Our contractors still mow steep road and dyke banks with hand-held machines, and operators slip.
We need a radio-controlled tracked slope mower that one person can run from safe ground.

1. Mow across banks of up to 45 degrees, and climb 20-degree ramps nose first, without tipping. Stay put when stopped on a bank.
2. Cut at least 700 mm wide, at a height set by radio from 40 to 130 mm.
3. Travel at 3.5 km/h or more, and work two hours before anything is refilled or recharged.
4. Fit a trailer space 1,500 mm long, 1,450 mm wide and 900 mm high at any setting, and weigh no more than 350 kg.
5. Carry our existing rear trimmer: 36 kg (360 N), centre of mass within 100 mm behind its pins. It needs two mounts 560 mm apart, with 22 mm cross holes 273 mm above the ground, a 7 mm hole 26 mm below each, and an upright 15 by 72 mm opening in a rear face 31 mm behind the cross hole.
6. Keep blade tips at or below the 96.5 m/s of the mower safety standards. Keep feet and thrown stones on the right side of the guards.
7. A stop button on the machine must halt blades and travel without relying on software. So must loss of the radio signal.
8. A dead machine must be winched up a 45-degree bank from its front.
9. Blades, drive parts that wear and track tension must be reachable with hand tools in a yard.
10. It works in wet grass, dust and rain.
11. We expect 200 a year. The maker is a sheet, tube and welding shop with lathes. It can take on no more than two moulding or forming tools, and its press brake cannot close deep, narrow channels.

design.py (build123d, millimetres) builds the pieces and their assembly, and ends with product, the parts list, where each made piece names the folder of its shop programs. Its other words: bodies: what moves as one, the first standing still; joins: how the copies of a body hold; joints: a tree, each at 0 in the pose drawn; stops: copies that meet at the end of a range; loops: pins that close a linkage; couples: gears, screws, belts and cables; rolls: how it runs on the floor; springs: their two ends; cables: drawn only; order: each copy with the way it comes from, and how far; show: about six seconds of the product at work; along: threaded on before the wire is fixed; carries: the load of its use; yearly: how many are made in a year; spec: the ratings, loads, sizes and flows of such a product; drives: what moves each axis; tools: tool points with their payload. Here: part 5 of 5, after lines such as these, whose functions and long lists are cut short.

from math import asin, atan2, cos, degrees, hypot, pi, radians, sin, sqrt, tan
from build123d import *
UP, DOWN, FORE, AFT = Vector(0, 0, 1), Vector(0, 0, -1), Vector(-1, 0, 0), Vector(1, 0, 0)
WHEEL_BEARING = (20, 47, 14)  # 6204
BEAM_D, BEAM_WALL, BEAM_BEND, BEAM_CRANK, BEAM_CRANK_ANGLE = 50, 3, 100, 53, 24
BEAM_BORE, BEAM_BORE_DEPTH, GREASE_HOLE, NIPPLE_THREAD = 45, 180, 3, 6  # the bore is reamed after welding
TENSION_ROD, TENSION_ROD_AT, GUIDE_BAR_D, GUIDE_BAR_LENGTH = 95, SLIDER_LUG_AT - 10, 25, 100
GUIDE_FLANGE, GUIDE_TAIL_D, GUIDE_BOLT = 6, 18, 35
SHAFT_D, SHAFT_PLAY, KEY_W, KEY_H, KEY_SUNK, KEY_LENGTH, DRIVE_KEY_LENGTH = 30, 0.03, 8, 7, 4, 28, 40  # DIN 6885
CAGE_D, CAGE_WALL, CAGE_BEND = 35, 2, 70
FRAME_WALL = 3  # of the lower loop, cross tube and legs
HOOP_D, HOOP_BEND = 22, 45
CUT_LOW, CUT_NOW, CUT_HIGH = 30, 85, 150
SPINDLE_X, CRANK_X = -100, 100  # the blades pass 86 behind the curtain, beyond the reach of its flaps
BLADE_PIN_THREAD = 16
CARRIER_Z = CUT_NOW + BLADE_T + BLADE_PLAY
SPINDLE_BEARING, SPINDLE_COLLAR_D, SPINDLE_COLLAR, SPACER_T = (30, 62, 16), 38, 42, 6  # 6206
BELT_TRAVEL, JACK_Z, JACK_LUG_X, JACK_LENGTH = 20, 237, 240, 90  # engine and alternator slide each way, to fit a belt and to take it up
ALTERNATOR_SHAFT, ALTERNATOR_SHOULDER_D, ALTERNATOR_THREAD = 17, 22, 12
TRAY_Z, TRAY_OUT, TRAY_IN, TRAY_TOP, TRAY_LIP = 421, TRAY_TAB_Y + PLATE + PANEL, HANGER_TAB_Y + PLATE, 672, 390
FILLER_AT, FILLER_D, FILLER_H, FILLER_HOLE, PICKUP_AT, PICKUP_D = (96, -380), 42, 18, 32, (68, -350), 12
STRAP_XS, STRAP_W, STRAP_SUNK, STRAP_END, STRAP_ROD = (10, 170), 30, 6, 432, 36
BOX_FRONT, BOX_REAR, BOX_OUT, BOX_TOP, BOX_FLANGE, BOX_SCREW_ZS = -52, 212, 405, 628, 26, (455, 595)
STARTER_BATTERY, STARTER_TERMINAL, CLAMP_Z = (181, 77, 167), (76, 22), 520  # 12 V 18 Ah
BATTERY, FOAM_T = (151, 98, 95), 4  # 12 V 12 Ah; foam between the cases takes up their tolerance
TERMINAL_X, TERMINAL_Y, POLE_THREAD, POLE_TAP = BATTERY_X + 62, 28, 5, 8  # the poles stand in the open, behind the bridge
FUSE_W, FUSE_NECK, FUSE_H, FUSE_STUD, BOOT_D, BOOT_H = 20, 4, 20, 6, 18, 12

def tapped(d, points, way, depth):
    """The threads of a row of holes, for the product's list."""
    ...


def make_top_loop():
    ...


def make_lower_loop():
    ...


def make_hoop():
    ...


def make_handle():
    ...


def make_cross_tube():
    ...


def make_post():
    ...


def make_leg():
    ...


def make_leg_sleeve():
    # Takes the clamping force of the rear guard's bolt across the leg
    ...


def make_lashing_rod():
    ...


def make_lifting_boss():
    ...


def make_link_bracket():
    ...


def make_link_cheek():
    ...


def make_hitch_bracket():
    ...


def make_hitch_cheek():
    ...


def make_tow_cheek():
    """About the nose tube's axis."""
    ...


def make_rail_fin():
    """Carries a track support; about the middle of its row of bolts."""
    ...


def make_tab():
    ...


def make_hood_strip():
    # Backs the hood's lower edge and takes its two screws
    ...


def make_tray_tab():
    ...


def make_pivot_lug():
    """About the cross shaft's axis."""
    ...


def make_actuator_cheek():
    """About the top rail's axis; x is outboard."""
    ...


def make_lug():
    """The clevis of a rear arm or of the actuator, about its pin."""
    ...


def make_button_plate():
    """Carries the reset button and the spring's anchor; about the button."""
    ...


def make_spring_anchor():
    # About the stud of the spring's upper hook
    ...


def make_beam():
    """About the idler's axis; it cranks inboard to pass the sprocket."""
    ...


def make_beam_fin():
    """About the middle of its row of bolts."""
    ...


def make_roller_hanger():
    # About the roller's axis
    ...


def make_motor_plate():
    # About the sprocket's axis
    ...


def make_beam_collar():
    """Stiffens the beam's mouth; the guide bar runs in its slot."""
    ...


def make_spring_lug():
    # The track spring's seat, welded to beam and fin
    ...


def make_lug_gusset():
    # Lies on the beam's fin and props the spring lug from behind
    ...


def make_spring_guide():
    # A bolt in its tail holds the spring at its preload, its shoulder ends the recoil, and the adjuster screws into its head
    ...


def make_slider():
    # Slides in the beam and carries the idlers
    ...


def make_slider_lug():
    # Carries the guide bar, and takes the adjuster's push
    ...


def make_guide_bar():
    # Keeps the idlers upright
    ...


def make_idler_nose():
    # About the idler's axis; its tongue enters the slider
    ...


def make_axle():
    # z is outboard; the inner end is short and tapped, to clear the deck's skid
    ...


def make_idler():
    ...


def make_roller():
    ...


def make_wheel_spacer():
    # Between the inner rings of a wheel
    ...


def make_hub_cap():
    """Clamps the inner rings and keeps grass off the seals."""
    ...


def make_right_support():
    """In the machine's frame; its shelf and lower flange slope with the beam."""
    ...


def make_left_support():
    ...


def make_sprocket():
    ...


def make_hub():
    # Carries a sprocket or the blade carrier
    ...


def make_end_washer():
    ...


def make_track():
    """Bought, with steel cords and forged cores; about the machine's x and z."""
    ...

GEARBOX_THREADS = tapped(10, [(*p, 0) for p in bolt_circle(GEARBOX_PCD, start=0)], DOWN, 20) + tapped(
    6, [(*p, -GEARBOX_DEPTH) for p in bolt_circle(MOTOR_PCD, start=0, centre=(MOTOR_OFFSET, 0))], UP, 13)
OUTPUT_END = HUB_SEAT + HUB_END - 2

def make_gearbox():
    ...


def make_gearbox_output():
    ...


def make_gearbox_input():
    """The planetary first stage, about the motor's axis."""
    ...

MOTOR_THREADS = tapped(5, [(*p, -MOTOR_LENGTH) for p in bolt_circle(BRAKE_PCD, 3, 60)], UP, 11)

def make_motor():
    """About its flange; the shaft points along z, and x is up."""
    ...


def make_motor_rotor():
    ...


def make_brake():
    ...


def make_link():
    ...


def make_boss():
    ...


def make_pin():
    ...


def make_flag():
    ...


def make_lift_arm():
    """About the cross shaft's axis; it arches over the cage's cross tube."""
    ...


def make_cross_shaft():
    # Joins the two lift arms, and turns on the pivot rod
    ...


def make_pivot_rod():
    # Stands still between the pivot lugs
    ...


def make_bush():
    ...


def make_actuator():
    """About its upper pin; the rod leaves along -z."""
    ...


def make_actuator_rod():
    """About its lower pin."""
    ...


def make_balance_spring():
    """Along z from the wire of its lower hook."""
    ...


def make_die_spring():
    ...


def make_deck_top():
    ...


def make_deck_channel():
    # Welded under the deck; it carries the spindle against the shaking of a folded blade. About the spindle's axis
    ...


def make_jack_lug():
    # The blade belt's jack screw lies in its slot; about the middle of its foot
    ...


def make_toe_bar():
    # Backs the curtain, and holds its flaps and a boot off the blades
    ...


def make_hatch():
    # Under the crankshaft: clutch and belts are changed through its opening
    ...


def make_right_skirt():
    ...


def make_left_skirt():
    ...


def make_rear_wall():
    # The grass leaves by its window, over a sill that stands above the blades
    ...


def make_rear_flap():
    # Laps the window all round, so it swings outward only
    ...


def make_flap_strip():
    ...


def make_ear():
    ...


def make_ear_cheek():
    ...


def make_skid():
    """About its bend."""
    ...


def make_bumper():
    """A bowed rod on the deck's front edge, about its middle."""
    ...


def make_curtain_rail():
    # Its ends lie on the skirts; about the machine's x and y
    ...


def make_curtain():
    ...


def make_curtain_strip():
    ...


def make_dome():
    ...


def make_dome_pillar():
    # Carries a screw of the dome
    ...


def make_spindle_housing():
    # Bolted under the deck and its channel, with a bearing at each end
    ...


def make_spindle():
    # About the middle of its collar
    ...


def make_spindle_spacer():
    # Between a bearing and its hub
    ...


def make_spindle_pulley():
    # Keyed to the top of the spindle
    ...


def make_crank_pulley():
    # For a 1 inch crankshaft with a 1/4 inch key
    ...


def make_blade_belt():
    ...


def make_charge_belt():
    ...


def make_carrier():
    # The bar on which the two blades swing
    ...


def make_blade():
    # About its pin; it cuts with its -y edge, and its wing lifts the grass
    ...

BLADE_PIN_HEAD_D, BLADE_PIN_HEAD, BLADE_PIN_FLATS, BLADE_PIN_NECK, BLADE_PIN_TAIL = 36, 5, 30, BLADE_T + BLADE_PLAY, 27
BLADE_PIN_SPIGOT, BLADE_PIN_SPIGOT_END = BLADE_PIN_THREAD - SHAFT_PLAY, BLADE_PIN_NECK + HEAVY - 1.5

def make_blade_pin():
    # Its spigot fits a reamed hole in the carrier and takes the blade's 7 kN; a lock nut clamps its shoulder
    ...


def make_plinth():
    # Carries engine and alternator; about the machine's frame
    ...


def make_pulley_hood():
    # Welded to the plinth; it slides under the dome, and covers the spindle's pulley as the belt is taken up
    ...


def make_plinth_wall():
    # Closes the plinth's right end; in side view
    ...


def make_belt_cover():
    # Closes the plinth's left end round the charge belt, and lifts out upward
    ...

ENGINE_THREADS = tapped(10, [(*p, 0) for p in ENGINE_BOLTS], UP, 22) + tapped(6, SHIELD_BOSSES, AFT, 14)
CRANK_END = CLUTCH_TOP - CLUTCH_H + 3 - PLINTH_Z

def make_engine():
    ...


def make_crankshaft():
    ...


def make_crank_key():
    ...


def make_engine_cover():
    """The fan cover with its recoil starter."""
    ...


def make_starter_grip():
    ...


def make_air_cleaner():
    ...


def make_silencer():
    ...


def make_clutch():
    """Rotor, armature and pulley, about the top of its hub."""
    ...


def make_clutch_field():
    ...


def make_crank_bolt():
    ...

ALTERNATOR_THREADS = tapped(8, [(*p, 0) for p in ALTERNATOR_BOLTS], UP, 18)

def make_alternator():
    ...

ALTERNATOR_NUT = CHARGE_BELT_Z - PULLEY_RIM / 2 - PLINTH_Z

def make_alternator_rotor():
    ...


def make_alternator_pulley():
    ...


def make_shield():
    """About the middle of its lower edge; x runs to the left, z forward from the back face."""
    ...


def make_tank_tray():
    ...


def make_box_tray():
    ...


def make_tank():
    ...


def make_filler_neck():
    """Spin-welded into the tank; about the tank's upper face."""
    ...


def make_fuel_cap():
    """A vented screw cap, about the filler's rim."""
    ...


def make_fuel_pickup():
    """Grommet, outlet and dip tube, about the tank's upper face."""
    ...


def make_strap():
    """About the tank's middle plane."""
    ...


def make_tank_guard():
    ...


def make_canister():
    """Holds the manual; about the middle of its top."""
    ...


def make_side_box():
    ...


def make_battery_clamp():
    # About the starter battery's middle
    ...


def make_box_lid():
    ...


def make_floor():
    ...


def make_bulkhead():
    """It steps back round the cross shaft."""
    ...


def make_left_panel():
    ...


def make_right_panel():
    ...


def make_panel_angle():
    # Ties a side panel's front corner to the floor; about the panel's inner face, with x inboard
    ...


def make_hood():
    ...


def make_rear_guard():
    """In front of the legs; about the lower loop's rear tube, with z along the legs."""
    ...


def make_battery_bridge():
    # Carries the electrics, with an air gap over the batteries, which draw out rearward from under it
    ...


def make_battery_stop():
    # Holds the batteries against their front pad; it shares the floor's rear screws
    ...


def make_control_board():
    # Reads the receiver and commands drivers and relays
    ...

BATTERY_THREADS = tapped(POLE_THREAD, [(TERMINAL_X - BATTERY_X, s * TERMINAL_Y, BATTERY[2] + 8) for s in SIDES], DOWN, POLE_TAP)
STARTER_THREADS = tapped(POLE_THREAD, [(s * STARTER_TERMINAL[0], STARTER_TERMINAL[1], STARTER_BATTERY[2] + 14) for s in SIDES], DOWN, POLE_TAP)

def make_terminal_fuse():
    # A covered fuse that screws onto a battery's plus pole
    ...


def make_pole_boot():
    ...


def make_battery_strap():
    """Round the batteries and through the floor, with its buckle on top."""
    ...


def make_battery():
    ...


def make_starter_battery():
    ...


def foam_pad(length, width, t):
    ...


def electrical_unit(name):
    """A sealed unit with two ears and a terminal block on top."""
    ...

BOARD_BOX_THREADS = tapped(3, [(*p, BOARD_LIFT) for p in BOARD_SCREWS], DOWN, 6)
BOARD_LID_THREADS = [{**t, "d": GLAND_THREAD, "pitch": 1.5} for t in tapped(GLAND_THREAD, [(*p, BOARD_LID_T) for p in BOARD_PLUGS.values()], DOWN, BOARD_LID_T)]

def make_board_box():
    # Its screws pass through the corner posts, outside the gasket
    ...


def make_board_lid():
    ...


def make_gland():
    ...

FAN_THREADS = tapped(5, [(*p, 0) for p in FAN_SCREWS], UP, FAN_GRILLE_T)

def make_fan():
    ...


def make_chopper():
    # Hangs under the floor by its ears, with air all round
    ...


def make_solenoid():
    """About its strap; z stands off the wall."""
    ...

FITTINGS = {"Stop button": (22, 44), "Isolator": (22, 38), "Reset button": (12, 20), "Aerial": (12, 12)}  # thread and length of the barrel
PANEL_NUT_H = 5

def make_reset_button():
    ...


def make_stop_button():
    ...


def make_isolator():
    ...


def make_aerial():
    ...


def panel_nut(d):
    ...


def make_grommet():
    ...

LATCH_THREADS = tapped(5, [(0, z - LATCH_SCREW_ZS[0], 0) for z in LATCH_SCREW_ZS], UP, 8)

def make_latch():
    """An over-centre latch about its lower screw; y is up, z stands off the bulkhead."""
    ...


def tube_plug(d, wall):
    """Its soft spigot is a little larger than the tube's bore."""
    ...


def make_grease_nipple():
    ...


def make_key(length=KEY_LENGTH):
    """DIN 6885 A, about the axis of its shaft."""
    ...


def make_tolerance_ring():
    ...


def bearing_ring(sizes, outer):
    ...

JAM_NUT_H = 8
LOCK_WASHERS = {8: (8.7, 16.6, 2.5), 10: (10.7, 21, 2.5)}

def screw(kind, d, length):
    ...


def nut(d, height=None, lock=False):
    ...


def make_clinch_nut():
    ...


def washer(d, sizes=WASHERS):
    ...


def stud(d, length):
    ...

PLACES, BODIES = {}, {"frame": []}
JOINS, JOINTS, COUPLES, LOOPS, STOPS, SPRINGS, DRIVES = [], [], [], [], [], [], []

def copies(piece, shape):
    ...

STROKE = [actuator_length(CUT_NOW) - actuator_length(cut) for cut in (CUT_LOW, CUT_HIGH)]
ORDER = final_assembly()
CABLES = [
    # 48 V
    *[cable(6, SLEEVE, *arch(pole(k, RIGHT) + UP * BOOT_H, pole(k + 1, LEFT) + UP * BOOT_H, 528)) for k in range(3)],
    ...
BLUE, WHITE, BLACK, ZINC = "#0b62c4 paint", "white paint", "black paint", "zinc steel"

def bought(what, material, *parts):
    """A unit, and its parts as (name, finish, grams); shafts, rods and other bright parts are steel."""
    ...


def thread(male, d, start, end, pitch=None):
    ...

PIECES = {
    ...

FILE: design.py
    **{name: piece for d, (bore, outside, t) in LOCK_WASHERS.items()
       for name, piece in bought(f"wedge lock washer pair {bore} x {outside} x {t}", "steel", (f"Lock washer M{d}", ZINC, d // 2)).items()},
    **bought("ribbed tube plug 22 x 2", "TPE", ("Skid plug", "white plastic", 3)),
    **bought("ribbed tube plug 35 x 3", "TPE", ("Cage plug", "light grey plastic", 6)),
    **bought("ribbed tube plug 50 x 3", "TPE", ("Beam plug", "black plastic", 10)),
    **bought("cable grommet 26 x 20", "rubber", ("Grommet", "black rubber", 5)),
    **bought("sealed lead battery 12 V 12 Ah", "ABS", ("Battery", "dark grey plastic", 3700)),
    **bought("sealed lead starter battery 12 V 18 Ah", "ABS", ("Starter battery", "black plastic", 5500)),
    **bought("self-adhesive foam pad 380 x 60 x 6", "foam", ("Battery pad", "black rubber", 20)),
    **bought("self-adhesive foam pad 100 x 60 x 6", "foam", ("Battery spacer", "black rubber", 5)),
    **bought("webbing strap 25 x 1200 with cam buckle", "fabric", ("Battery strap", "black fabric", 80)),
    **bought("battery terminal M5 with rubber boot, for 10 mm2", "PA6", ("Pole boot", "black rubber", 12)),
    **bought("self-adhesive foam block 50 x 40 x 60", "foam", ("Box pad", "black rubber", 30)),
    **bought("brushless motor driver 48 V 70 A peak with brake output", "aluminium", ("Motor driver", "aluminium", 600)),
    **bought("three-phase rectifier and regulator 48 V 50 A, with battery current limit 3.6 A", "aluminium", ("Regulator", "aluminium", 550)),
    **bought("battery terminal shunt 150 A, covered", "PA6", ("Shunt", "black plastic", 40)),
    **bought("braking chopper 57 V with 1.6 ohm resistor, 500 W, 2 kW for 20 s, and thermal switch, IP65", "aluminium", ("Chopper", "aluminium", 1300)),
    **bought("filter fan 12 V 6 W, 45 m3/h, IP54", "ABS", ("Fan", "light grey plastic", 280)),
    **bought("sealed box 142 x 102 x 36 with gasketed lid, IP67", "ABS", ("Board box", "light grey plastic", 85), ("Board lid", "light grey plastic", 55)),
    **bought("contactor 150 A with 12 V coil, and a 10 A fused tap", "PA6", ("Contactor", "black plastic", 400)),
    **bought("twin battery terminal fuse 58 V, 80 A and 60 A, slow", "PA6", ("Main fuse", "black plastic", 30)),
    **bought("battery terminal fuse 58 V 30 A", "PA6", ("Box fuse", "black plastic", 30)),
    **bought("relay and fuse box 12 V, 6 changeover relays of 30 A", "PA6", ("Relay box", "black plastic", 350)),
    **bought("radio receiver 2.4 GHz 12 V with fail-safe, tilt sensor, and 5 A stop relay held in by a hard-wired decoder", "ABS", ("Receiver", "dark grey plastic", 90)),
    **bought("DC converter 48 V to 13.8 V 20 A", "aluminium", ("Converter", "aluminium", 320)),
    **bought("starter solenoid 12 V 150 A, with terminal boots", "steel", ("Solenoid", ZINC, 220)),
    **bought("emergency stop switch 22 mm, two break contacts and one make contact, 12 V 20 A", "PA6", ("Stop button", "red plastic", 70)),
    **bought("two-pole battery isolator switch 48 V 150 A", "PA6", ("Isolator", "black plastic", 150)),
    **bought("booted push button switch 12 mm, 12 V 5 A", "PA6", ("Reset button", "black rubber", 25)),
    **bought("stub aerial 2.4 GHz", "ABS", ("Aerial", "black plastic", 50)),
    **bought("panel nut M22 x 1", "PA6", ("Panel nut 22", "black plastic", 3)),
    **bought("panel nut M12 x 1", "brass", ("Panel nut 12", "brass", 4)),
    **bought("spin-weld filler neck 42 x 3", "HDPE", ("Filler neck", "#f2efe4 plastic", 15)),
    **bought("over-centre latch", "stainless steel", ("Latch", "stainless steel", 45)),
    **bought("vented fuel cap 42", "HDPE", ("Fuel cap", "black plastic", 45)),
    **bought("fuel pick-up with filter and grommet", "rubber NBR", ("Fuel pickup", "black rubber", 30)),
    **bought("manual canister 58 x 290", "PP", ("Canister", "#26262a plastic", 220)),
}
THREADS = {
    "Gearbox": GEARBOX_THREADS, "Gearbox output": tapped(10, [(0, 0, OUTPUT_END)], DOWN, 25), "Motor": MOTOR_THREADS, "Engine": ENGINE_THREADS, "Alternator": ALTERNATOR_THREADS,
    "Alternator rotor": thread(True, ALTERNATOR_THREAD, ALTERNATOR_NUT + 1, ALTERNATOR_NUT - 20),
    "Grease nipple": thread(True, NIPPLE_THREAD, 0, -5.5), "Latch": LATCH_THREADS, "Crank bolt": thread(True, 11.1, 0, -30, 1.27), "Crankshaft": thread(False, 11.1, CRANK_END, CRANK_END + 32, 1.27),
    "Filler neck": thread(True, FILLER_D, 3, FILLER_H, 3), "Fuel cap": thread(False, FILLER_D, -11, 0, 3),
    "Blade pin": thread(True, BLADE_PIN_THREAD, BLADE_PIN_SPIGOT_END + 4, BLADE_PIN_SPIGOT_END + BLADE_PIN_TAIL),
    "Battery": BATTERY_THREADS, "Starter battery": STARTER_THREADS, **{name: thread(True, POLE_THREAD, 0, -FUSE_STUD) for name in ("Main fuse", "Box fuse", "Shunt", "Pole boot")},
    "Board box": BOARD_BOX_THREADS, "Board lid": BOARD_LID_THREADS, "Fan": FAN_THREADS,
    **{name: thread(True, d, 0, -length, 1) for name, (d, length) in FITTINGS.items()}, **{f"Panel nut {d}": thread(False, d, 0, PANEL_NUT_H, 1) for d in (12, 22)},
}
PIECES["Actuator lug"]["folder"], PIECES["Arm boss"]["folder"] = "lug", "boss"
for piece, material in (("Engine cover", "steel"), ("Starter grip", "PA6"), ("Air cleaner", "PP")):
    PIECES[piece]["material"] = material
for piece, threads in THREADS.items():
    PIECES[piece]["threads"] = threads

if __name__ == "__main__":
    assembly = Compound(children=[
        *copies("Lower loop", make_lower_loop()),  # Lower loop
        *copies("Cross tube", make_cross_tube()),  # Cross tube
        *copies("Top loop", make_top_loop()),  # Top loop
        *copies("Post", make_post()),  # Post
        *copies("Hoop", make_hoop()),  # Hoop
        *copies("Handle", make_handle()),  # Handle
        *copies("Leg", make_leg()),  # Leg
        *copies("Leg sleeve", make_leg_sleeve()),  # Leg sleeve
        *copies("Hitch bracket", make_hitch_bracket()),  # Hitch bracket
        *copies("Hitch cheek", make_hitch_cheek()),  # Hitch cheek
        *copies("Lashing rod", make_lashing_rod()),  # Lashing rod
        *copies("Link bracket", make_link_bracket()),  # Link bracket

        *copies("Link cheek", make_link_cheek()),  # Link cheek
        *copies("Rail fin", make_rail_fin()),  # Rail fin
        *copies("Pivot lug", make_pivot_lug()),  # Pivot lug
        *copies("Tow cheek", make_tow_cheek()),  # Tow cheek
        *copies("Lifting boss", make_lifting_boss()),  # Lifting boss
        *copies("Tray tab", make_tray_tab()),  # Tray tab
        *copies("Tab", make_tab()),  # Tab
        *copies("Actuator cheek", make_actuator_cheek()),  # Actuator cheek
        *copies("Button plate", make_button_plate()),  # Button plate
        *copies("Actuator lug", make_lug()),  # Actuator lug
        *copies("Hood strip", make_hood_strip()),  # Hood strip
        *copies("Spring anchor", make_spring_anchor()),  # Spring anchor
        *copies("Cage plug", tube_plug(CAGE_D, FRAME_WALL)),  # Cage plug
        *copies("Washer M12", washer(12)),  # Washer M12
        *copies("Bolt M12x55", screw("Bolt", 12, 55)),  # Bolt M12x55
        *copies("Lock nut M12", nut(12, lock=True)),  # Lock nut M12
        *copies("Floor", make_floor()),  # Floor
        *copies("Button screw M6x8", screw("Button screw", 6, 8)),  # Button screw M6x8
        *copies("Cross shaft", make_cross_shaft()),  # Cross shaft
        *copies("Bush", make_bush()),  # Bush
        *copies("Lift arm", make_lift_arm()),  # Lift arm
        *copies("Arm boss", make_boss()),  # Arm boss
        *copies("Flag", make_flag()),  # Flag
        *copies("Cap screw M4x8", screw("Cap screw", 4, 8)),  # Cap screw M4x8
        *copies("Bolt M10x20", screw("Bolt", 10, 20)),  # Bolt M10x20
        *copies("Pivot rod", make_pivot_rod()),  # Pivot rod
        *copies("Balance spring", make_balance_spring()),  # Balance spring
        *copies("Bolt M10x40", screw("Bolt", 10, 40)),  # Bolt M10x40
        *copies("Nut M10", nut(10)),  # Nut M10
        *copies("Washer M10", washer(10)),  # Washer M10
        *copies("Lock nut M10", nut(10, lock=True)),  # Lock nut M10
        *copies("Bulkhead", make_bulkhead()),  # Bulkhead
        *copies("Lock nut M6", nut(6, lock=True)),  # Lock nut M6
        *copies("Left panel", make_left_panel()),  # Left panel
        *copies("Button screw M6x16", screw("Button screw", 6, 16)),  # Button screw M6x16
        *copies("Button screw M6x12", screw("Button screw", 6, 12)),  # Button screw M6x12
        *copies("Latch", make_latch()),  # Latch
        *copies("Button screw M5x8", screw("Button screw", 5, 8)),  # Button screw M5x8
        *copies("Grommet", make_grommet()),  # Grommet
        *copies("Right panel", make_right_panel()),  # Right panel
        *copies("Panel angle", make_panel_angle()),  # Panel angle
        *copies("Battery", make_battery()),  # Battery
        *copies("Battery bridge", make_battery_bridge()),  # Battery bridge
        *copies("Board box", make_board_box()),  # Board box
        *copies("Board lid", make_board_lid()),  # Board lid
        *copies("Gland", make_gland()),  # Gland
        *copies("Cap screw M4x40", screw("Cap screw", 4, 40)),  # Cap screw M4x40
        *copies("Battery pad", foam_pad(380, 60, FOAM_T)),  # Battery pad
        *copies("Battery spacer", foam_pad(100, 60, FOAM_T)),  # Battery spacer
        *copies("Battery stop", make_battery_stop()),  # Battery stop
        *copies("Battery strap", make_battery_strap()),  # Battery strap
        *copies("Pole boot", make_pole_boot()),  # Pole boot
        *copies("Shunt", make_terminal_fuse()),  # Shunt
        *copies("Chopper", make_chopper()),  # Chopper
        *copies("Fan", make_fan()),  # Fan
        *copies("Motor driver", electrical_unit("Motor driver")),  # Motor driver
        *copies("Regulator", electrical_unit("Regulator")),  # Regulator
        *copies("Contactor", electrical_unit("Contactor")),  # Contactor
        *copies("Relay box", electrical_unit("Relay box")),  # Relay box
        *copies("Receiver", electrical_unit("Receiver")),  # Receiver
        *copies("Converter", electrical_unit("Converter")),  # Converter
        *copies("Control board", make_control_board()),  # Control board
        *copies("Pan screw M3x6", screw("Pan screw", 3, 6)),  # Pan screw M3x6
        *copies("Main fuse", make_terminal_fuse()),  # Main fuse
        *copies("Stop button", make_stop_button()),  # Stop button
        *copies("Panel nut 22", panel_nut(22)),  # Panel nut 22
        *copies("Isolator", make_isolator()),  # Isolator
        *copies("Reset button", make_reset_button()),  # Reset button
        *copies("Panel nut 12", panel_nut(12)),  # Panel nut 12
        *copies("Hood", make_hood()),  # Hood
        *copies("Aerial", make_aerial()),  # Aerial
        *copies("Rear guard", make_rear_guard()),  # Rear guard
        *copies("Washer M8", washer(8)),  # Washer M8
        *copies("Bolt M8x50", screw("Bolt", 8, 50)),  # Bolt M8x50
        *copies("Lock nut M8", nut(8, lock=True)),  # Lock nut M8
        *copies("Actuator", make_actuator()),  # Actuator
        *copies("Actuator rod", make_actuator_rod()),  # Actuator rod
        *copies("Pin", make_pin()),  # Pin
        *copies("Link", make_link()),  # Link
        *copies("Boss", make_boss()),  # Boss
        *copies("Tank", make_tank()),  # Tank
        *copies("Fuel pickup", make_fuel_pickup()),  # Fuel pickup
        *copies("Filler neck", make_filler_neck()),  # Filler neck
        *copies("Fuel cap", make_fuel_cap()),  # Fuel cap
        *copies("Strap", make_strap()),  # Strap
        *copies("Strap rod", stud(6, -STRAP_ROD)),  # Strap rod
        *copies("Guard stud", stud(6, 20)),  # Guard stud
        *copies("Nut M6", nut(6)),  # Nut M6
        *copies("Tank guard", make_tank_guard()),  # Tank guard
        *copies("Washer M6", washer(6)),  # Washer M6
        *copies("Tank tray", make_tank_tray()),  # Tank tray
        *copies("Button screw M6x10", screw("Button screw", 6, 10)),  # Button screw M6x10
        *copies("Canister", make_canister()),  # Canister
        *copies("Box tray", make_box_tray()),  # Box tray
        *copies("Box lid", make_box_lid()),  # Box lid
        *copies("Clinch nut", make_clinch_nut()),  # Clinch nut
        *copies("Box pad", foam_pad(50, 40, BOX_TOP - TRAY_Z - STARTER_BATTERY[2])),  # Box pad
        *copies("Solenoid", make_solenoid()),  # Solenoid
        *copies("Starter battery", make_starter_battery()),  # Starter battery
        *copies("Battery clamp", make_battery_clamp()),  # Battery clamp
        *copies("Box fuse", make_terminal_fuse()),  # Box fuse
        *copies("Side box", make_side_box()),  # Side box
        *copies("Track", make_track()),  # Track
        *copies("Beam", make_beam()),  # Beam
        *copies("Beam collar", make_beam_collar()),  # Beam collar
        *copies("Grease nipple", make_grease_nipple()),  # Grease nipple
        *copies("Roller hanger", make_roller_hanger()),  # Roller hanger
        *copies("Spring lug", make_spring_lug()),  # Spring lug
        *copies("Lug gusset", make_lug_gusset()),  # Lug gusset
        *copies("Beam fin", make_beam_fin()),  # Beam fin
        *copies("Weld nut M10", nut(10)),  # Weld nut M10
        *copies("Axle", make_axle()),  # Axle
        *copies("Motor plate", make_motor_plate()),  # Motor plate
        *copies("Beam plug", tube_plug(BEAM_D, BEAM_WALL)),  # Beam plug
        *copies("Left support", make_left_support()),  # Left support
        *copies("Right support", make_right_support()),  # Right support
        *copies("Lock washer M10", washer(10, LOCK_WASHERS)),  # Lock washer M10
        *copies("Bolt M10x30", screw("Bolt", 10, 30)),  # Bolt M10x30
        *copies("Slider", make_slider()),  # Slider
        *copies("Slider lug", make_slider_lug()),  # Slider lug
        *copies("Idler nose", make_idler_nose()),  # Idler nose
        *copies("Track spring", make_die_spring()),  # Track spring
        *copies("Tension rod", stud(16, -TENSION_ROD)),  # Tension rod
        *copies("Jam nut M16", nut(16, JAM_NUT_H)),  # Jam nut M16
        *copies("Weld nut M16", nut(16)),  # Weld nut M16
        *copies("Spring guide", make_spring_guide()),  # Spring guide
        *copies("Bolt M12x35", screw("Bolt", 12, GUIDE_BOLT)),  # Bolt M12x35
        *copies("Guide bar", make_guide_bar()),  # Guide bar
        *copies("Lock nut M16", nut(16, lock=True)),  # Lock nut M16
        *copies("Gearbox output", make_gearbox_output()),  # Gearbox output
        *copies("Gearbox input", make_gearbox_input()),  # Gearbox input
        *copies("Motor", make_motor()),  # Motor
        *copies("Motor rotor", make_motor_rotor()),  # Motor rotor
        *copies("Drive key", make_key(DRIVE_KEY_LENGTH)),  # Drive key
        *copies("Hub", make_hub()),  # Hub
        *copies("End washer", make_end_washer()),  # End washer
        *copies("Bolt M10x25", screw("Bolt", 10, 25)),  # Bolt M10x25
        *copies("Gearbox", make_gearbox()),  # Gearbox
        *copies("Cap screw M6x20", screw("Cap screw", 6, 20)),  # Cap screw M6x20
        *copies("Brake", make_brake()),  # Brake
        *copies("Cap screw M5x20", screw("Cap screw", 5, 20)),  # Cap screw M5x20
        *copies("Sprocket", make_sprocket()),  # Sprocket
        *copies("Roller", make_roller()),  # Roller
        *copies("Tolerance ring", make_tolerance_ring()),  # Tolerance ring
        *copies("Wheel bearing outer ring", bearing_ring(WHEEL_BEARING, True)),  # Wheel bearing outer ring
        *copies("Wheel bearing inner ring", bearing_ring(WHEEL_BEARING, False)),  # Wheel bearing inner ring
        *copies("Wheel spacer", make_wheel_spacer()),  # Wheel spacer
        *copies("Hub cap", make_hub_cap()),  # Hub cap
        *copies("Idler", make_idler()),  # Idler
        *copies("Bolt M10x35", screw("Bolt", 10, 35)),  # Bolt M10x35
        *copies("Deck top", make_deck_top()),  # Deck top
        *copies("Left skirt", make_left_skirt()),  # Left skirt
        *copies("Right skirt", make_right_skirt()),  # Right skirt
        *copies("Rear wall", make_rear_wall()),  # Rear wall
        *copies("Deck channel", make_deck_channel()),  # Deck channel
        *copies("Toe bar", make_toe_bar()),  # Toe bar
        *copies("Jack lug", make_jack_lug()),  # Jack lug
        *copies("Bumper", make_bumper()),  # Bumper
        *copies("Skid", make_skid()),  # Skid
        *copies("Ear", make_ear()),  # Ear
        *copies("Ear cheek", make_ear_cheek()),  # Ear cheek
        *copies("Skid plug", tube_plug(HOOP_D, CAGE_WALL)),  # Skid plug
        *copies("Lug", make_lug()),  # Lug
        *copies("Dome pillar", make_dome_pillar()),  # Dome pillar
        *copies("Weld nut M8", nut(8)),  # Weld nut M8
        *copies("Curtain rail", make_curtain_rail()),  # Curtain rail
        *copies("Bolt M8x20", screw("Bolt", 8, 20)),  # Bolt M8x20
        *copies("Curtain", make_curtain()),  # Curtain
        *copies("Curtain strip", make_curtain_strip()),  # Curtain strip
        *copies("Rear flap", make_rear_flap()),  # Rear flap
        *copies("Flap strip", make_flap_strip()),  # Flap strip
        *copies("Button screw M6x20", screw("Button screw", 6, 20)),  # Button screw M6x20
        *copies("Spindle housing", make_spindle_housing()),  # Spindle housing
        *copies("Spindle", make_spindle()),  # Spindle
        *copies("Spindle bearing outer ring", bearing_ring(SPINDLE_BEARING, True)),  # Spindle bearing outer ring
        *copies("Spindle bearing inner ring", bearing_ring(SPINDLE_BEARING, False)),  # Spindle bearing inner ring
        *copies("Lock washer M8", washer(8, LOCK_WASHERS)),  # Lock washer M8
        *copies("Spindle spacer", make_spindle_spacer()),  # Spindle spacer
        *copies("Key", make_key()),  # Key
        *copies("Spindle pulley", make_spindle_pulley()),  # Spindle pulley
        *copies("Carrier", make_carrier()),  # Carrier
        *copies("Blade", make_blade()),  # Blade
        *copies("Blade pin", make_blade_pin()),  # Blade pin
        *copies("Washer M16", washer(16)),  # Washer M16
        *copies("Engine", make_engine()),  # Engine
        *copies("Crankshaft", make_crankshaft()),  # Crankshaft
        *copies("Crank key", make_crank_key()),  # Crank key
        *copies("Engine cover", make_engine_cover()),  # Engine cover
        *copies("Starter grip", make_starter_grip()),  # Starter grip
        *copies("Air cleaner", make_air_cleaner()),  # Air cleaner
        *copies("Silencer", make_silencer()),  # Silencer
        *copies("Crank pulley", make_crank_pulley()),  # Crank pulley
        *copies("Clutch", make_clutch()),  # Clutch
        *copies("Alternator", make_alternator()),  # Alternator
        *copies("Alternator rotor", make_alternator_rotor()),  # Alternator rotor
        *copies("Alternator pulley", make_alternator_pulley()),  # Alternator pulley
        *copies("Charge belt", make_charge_belt()),  # Charge belt
        *copies("Blade belt", make_blade_belt()),  # Blade belt
        *copies("Plinth", make_plinth()),  # Plinth
        *copies("Pulley hood", make_pulley_hood()),  # Pulley hood
        *copies("Plinth wall", make_plinth_wall()),  # Plinth wall
        *copies("Belt cover", make_belt_cover()),  # Belt cover
        *copies("Bolt M10x90", screw("Bolt", 10, JACK_LENGTH)),  # Bolt M10x90
        *copies("Bolt M10x50", screw("Bolt", 10, 50)),  # Bolt M10x50
        *copies("Clutch field", make_clutch_field()),  # Clutch field
        *copies("Crank bolt", make_crank_bolt()),  # Crank bolt
        *copies("Bolt M8x25", screw("Bolt", 8, 25)),  # Bolt M8x25
        *copies("Hatch", make_hatch()),  # Hatch
        *copies("Bolt M8x16", screw("Bolt", 8, 16)),  # Bolt M8x16
        *copies("Dome", make_dome()),  # Dome
        *copies("Shield", make_shield()),  # Shield
    ])

product = {
    "name": "Radio-controlled tracked slope mower",
    "yearly": 200,
    # Sideways it tips at 58 degrees with the deck at its highest, but at 0.7 friction it slides from 35, and if its tail slips round on 45 it goes over backwards:
    # it must not mow across slopes of 45 degrees before it has the spikes and the longer tracks. Nose uphill it would tip back at 41 degrees, or 34 with the trimmer: the tilt sensor makes
    # the control board refuse any move that raises the nose past 30 degrees, or 25 with the trimmer. On steeper banks it turns downhill, and climbs in reverse.
    "pieces": PIECES,
    "bodies": BODIES,
    "joins": JOINS,
    "joints": JOINTS,
    "stops": STOPS,
    "loops": LOOPS,
    "couples": COUPLES,
    "springs": SPRINGS,
    "cables": CABLES,
    "drives": DRIVES,
    "tools": [{"on": "Carrier-1", "at": [SPINDLE_X, 0, CUT_NOW], "payload_kg": 0}],
    "carries": [{"on": ["Hitch bracket-1", "Hitch bracket-2"], "newtons": 360}],  # the optional trimmer
    "order": ORDER,
    "rolls": {"along": [-1, 0, 0], "wheels": [["left sprocket", "Sprocket-1"], ["right sprocket", "Sprocket-2"]]},
    "show": [
        {"move": {"lift": STROKE[1]}, "seconds": 1},
        {"move": {"lift": STROKE[0], "crank": 720}, "seconds": 1.4},
        {"move": {"roll": 1000, "crank": 3600}, "seconds": 2, "steady": True},
        {"move": {"roll": 0, "crank": 6480, "lift": 0}, "seconds": 2, "steady": True},
    ],
    "spec": {
        "size": [1310, 1280, 803],
        "grams": 280000,
        "volts": 48,
        "watts": 2800,
        "loads": [{"joint": "left sprocket", "newton_metres": 330}, {"joint": "spindle", "newton_metres": 43},  # the right sprocket bears the same
                  {"on": "Carrier-1", "newtons": 2200, "way": [1, 0, 0], "at": [SPINDLE_X, 0, CARRIER_Z]}],  # the unbalance of one folded blade
    },
}
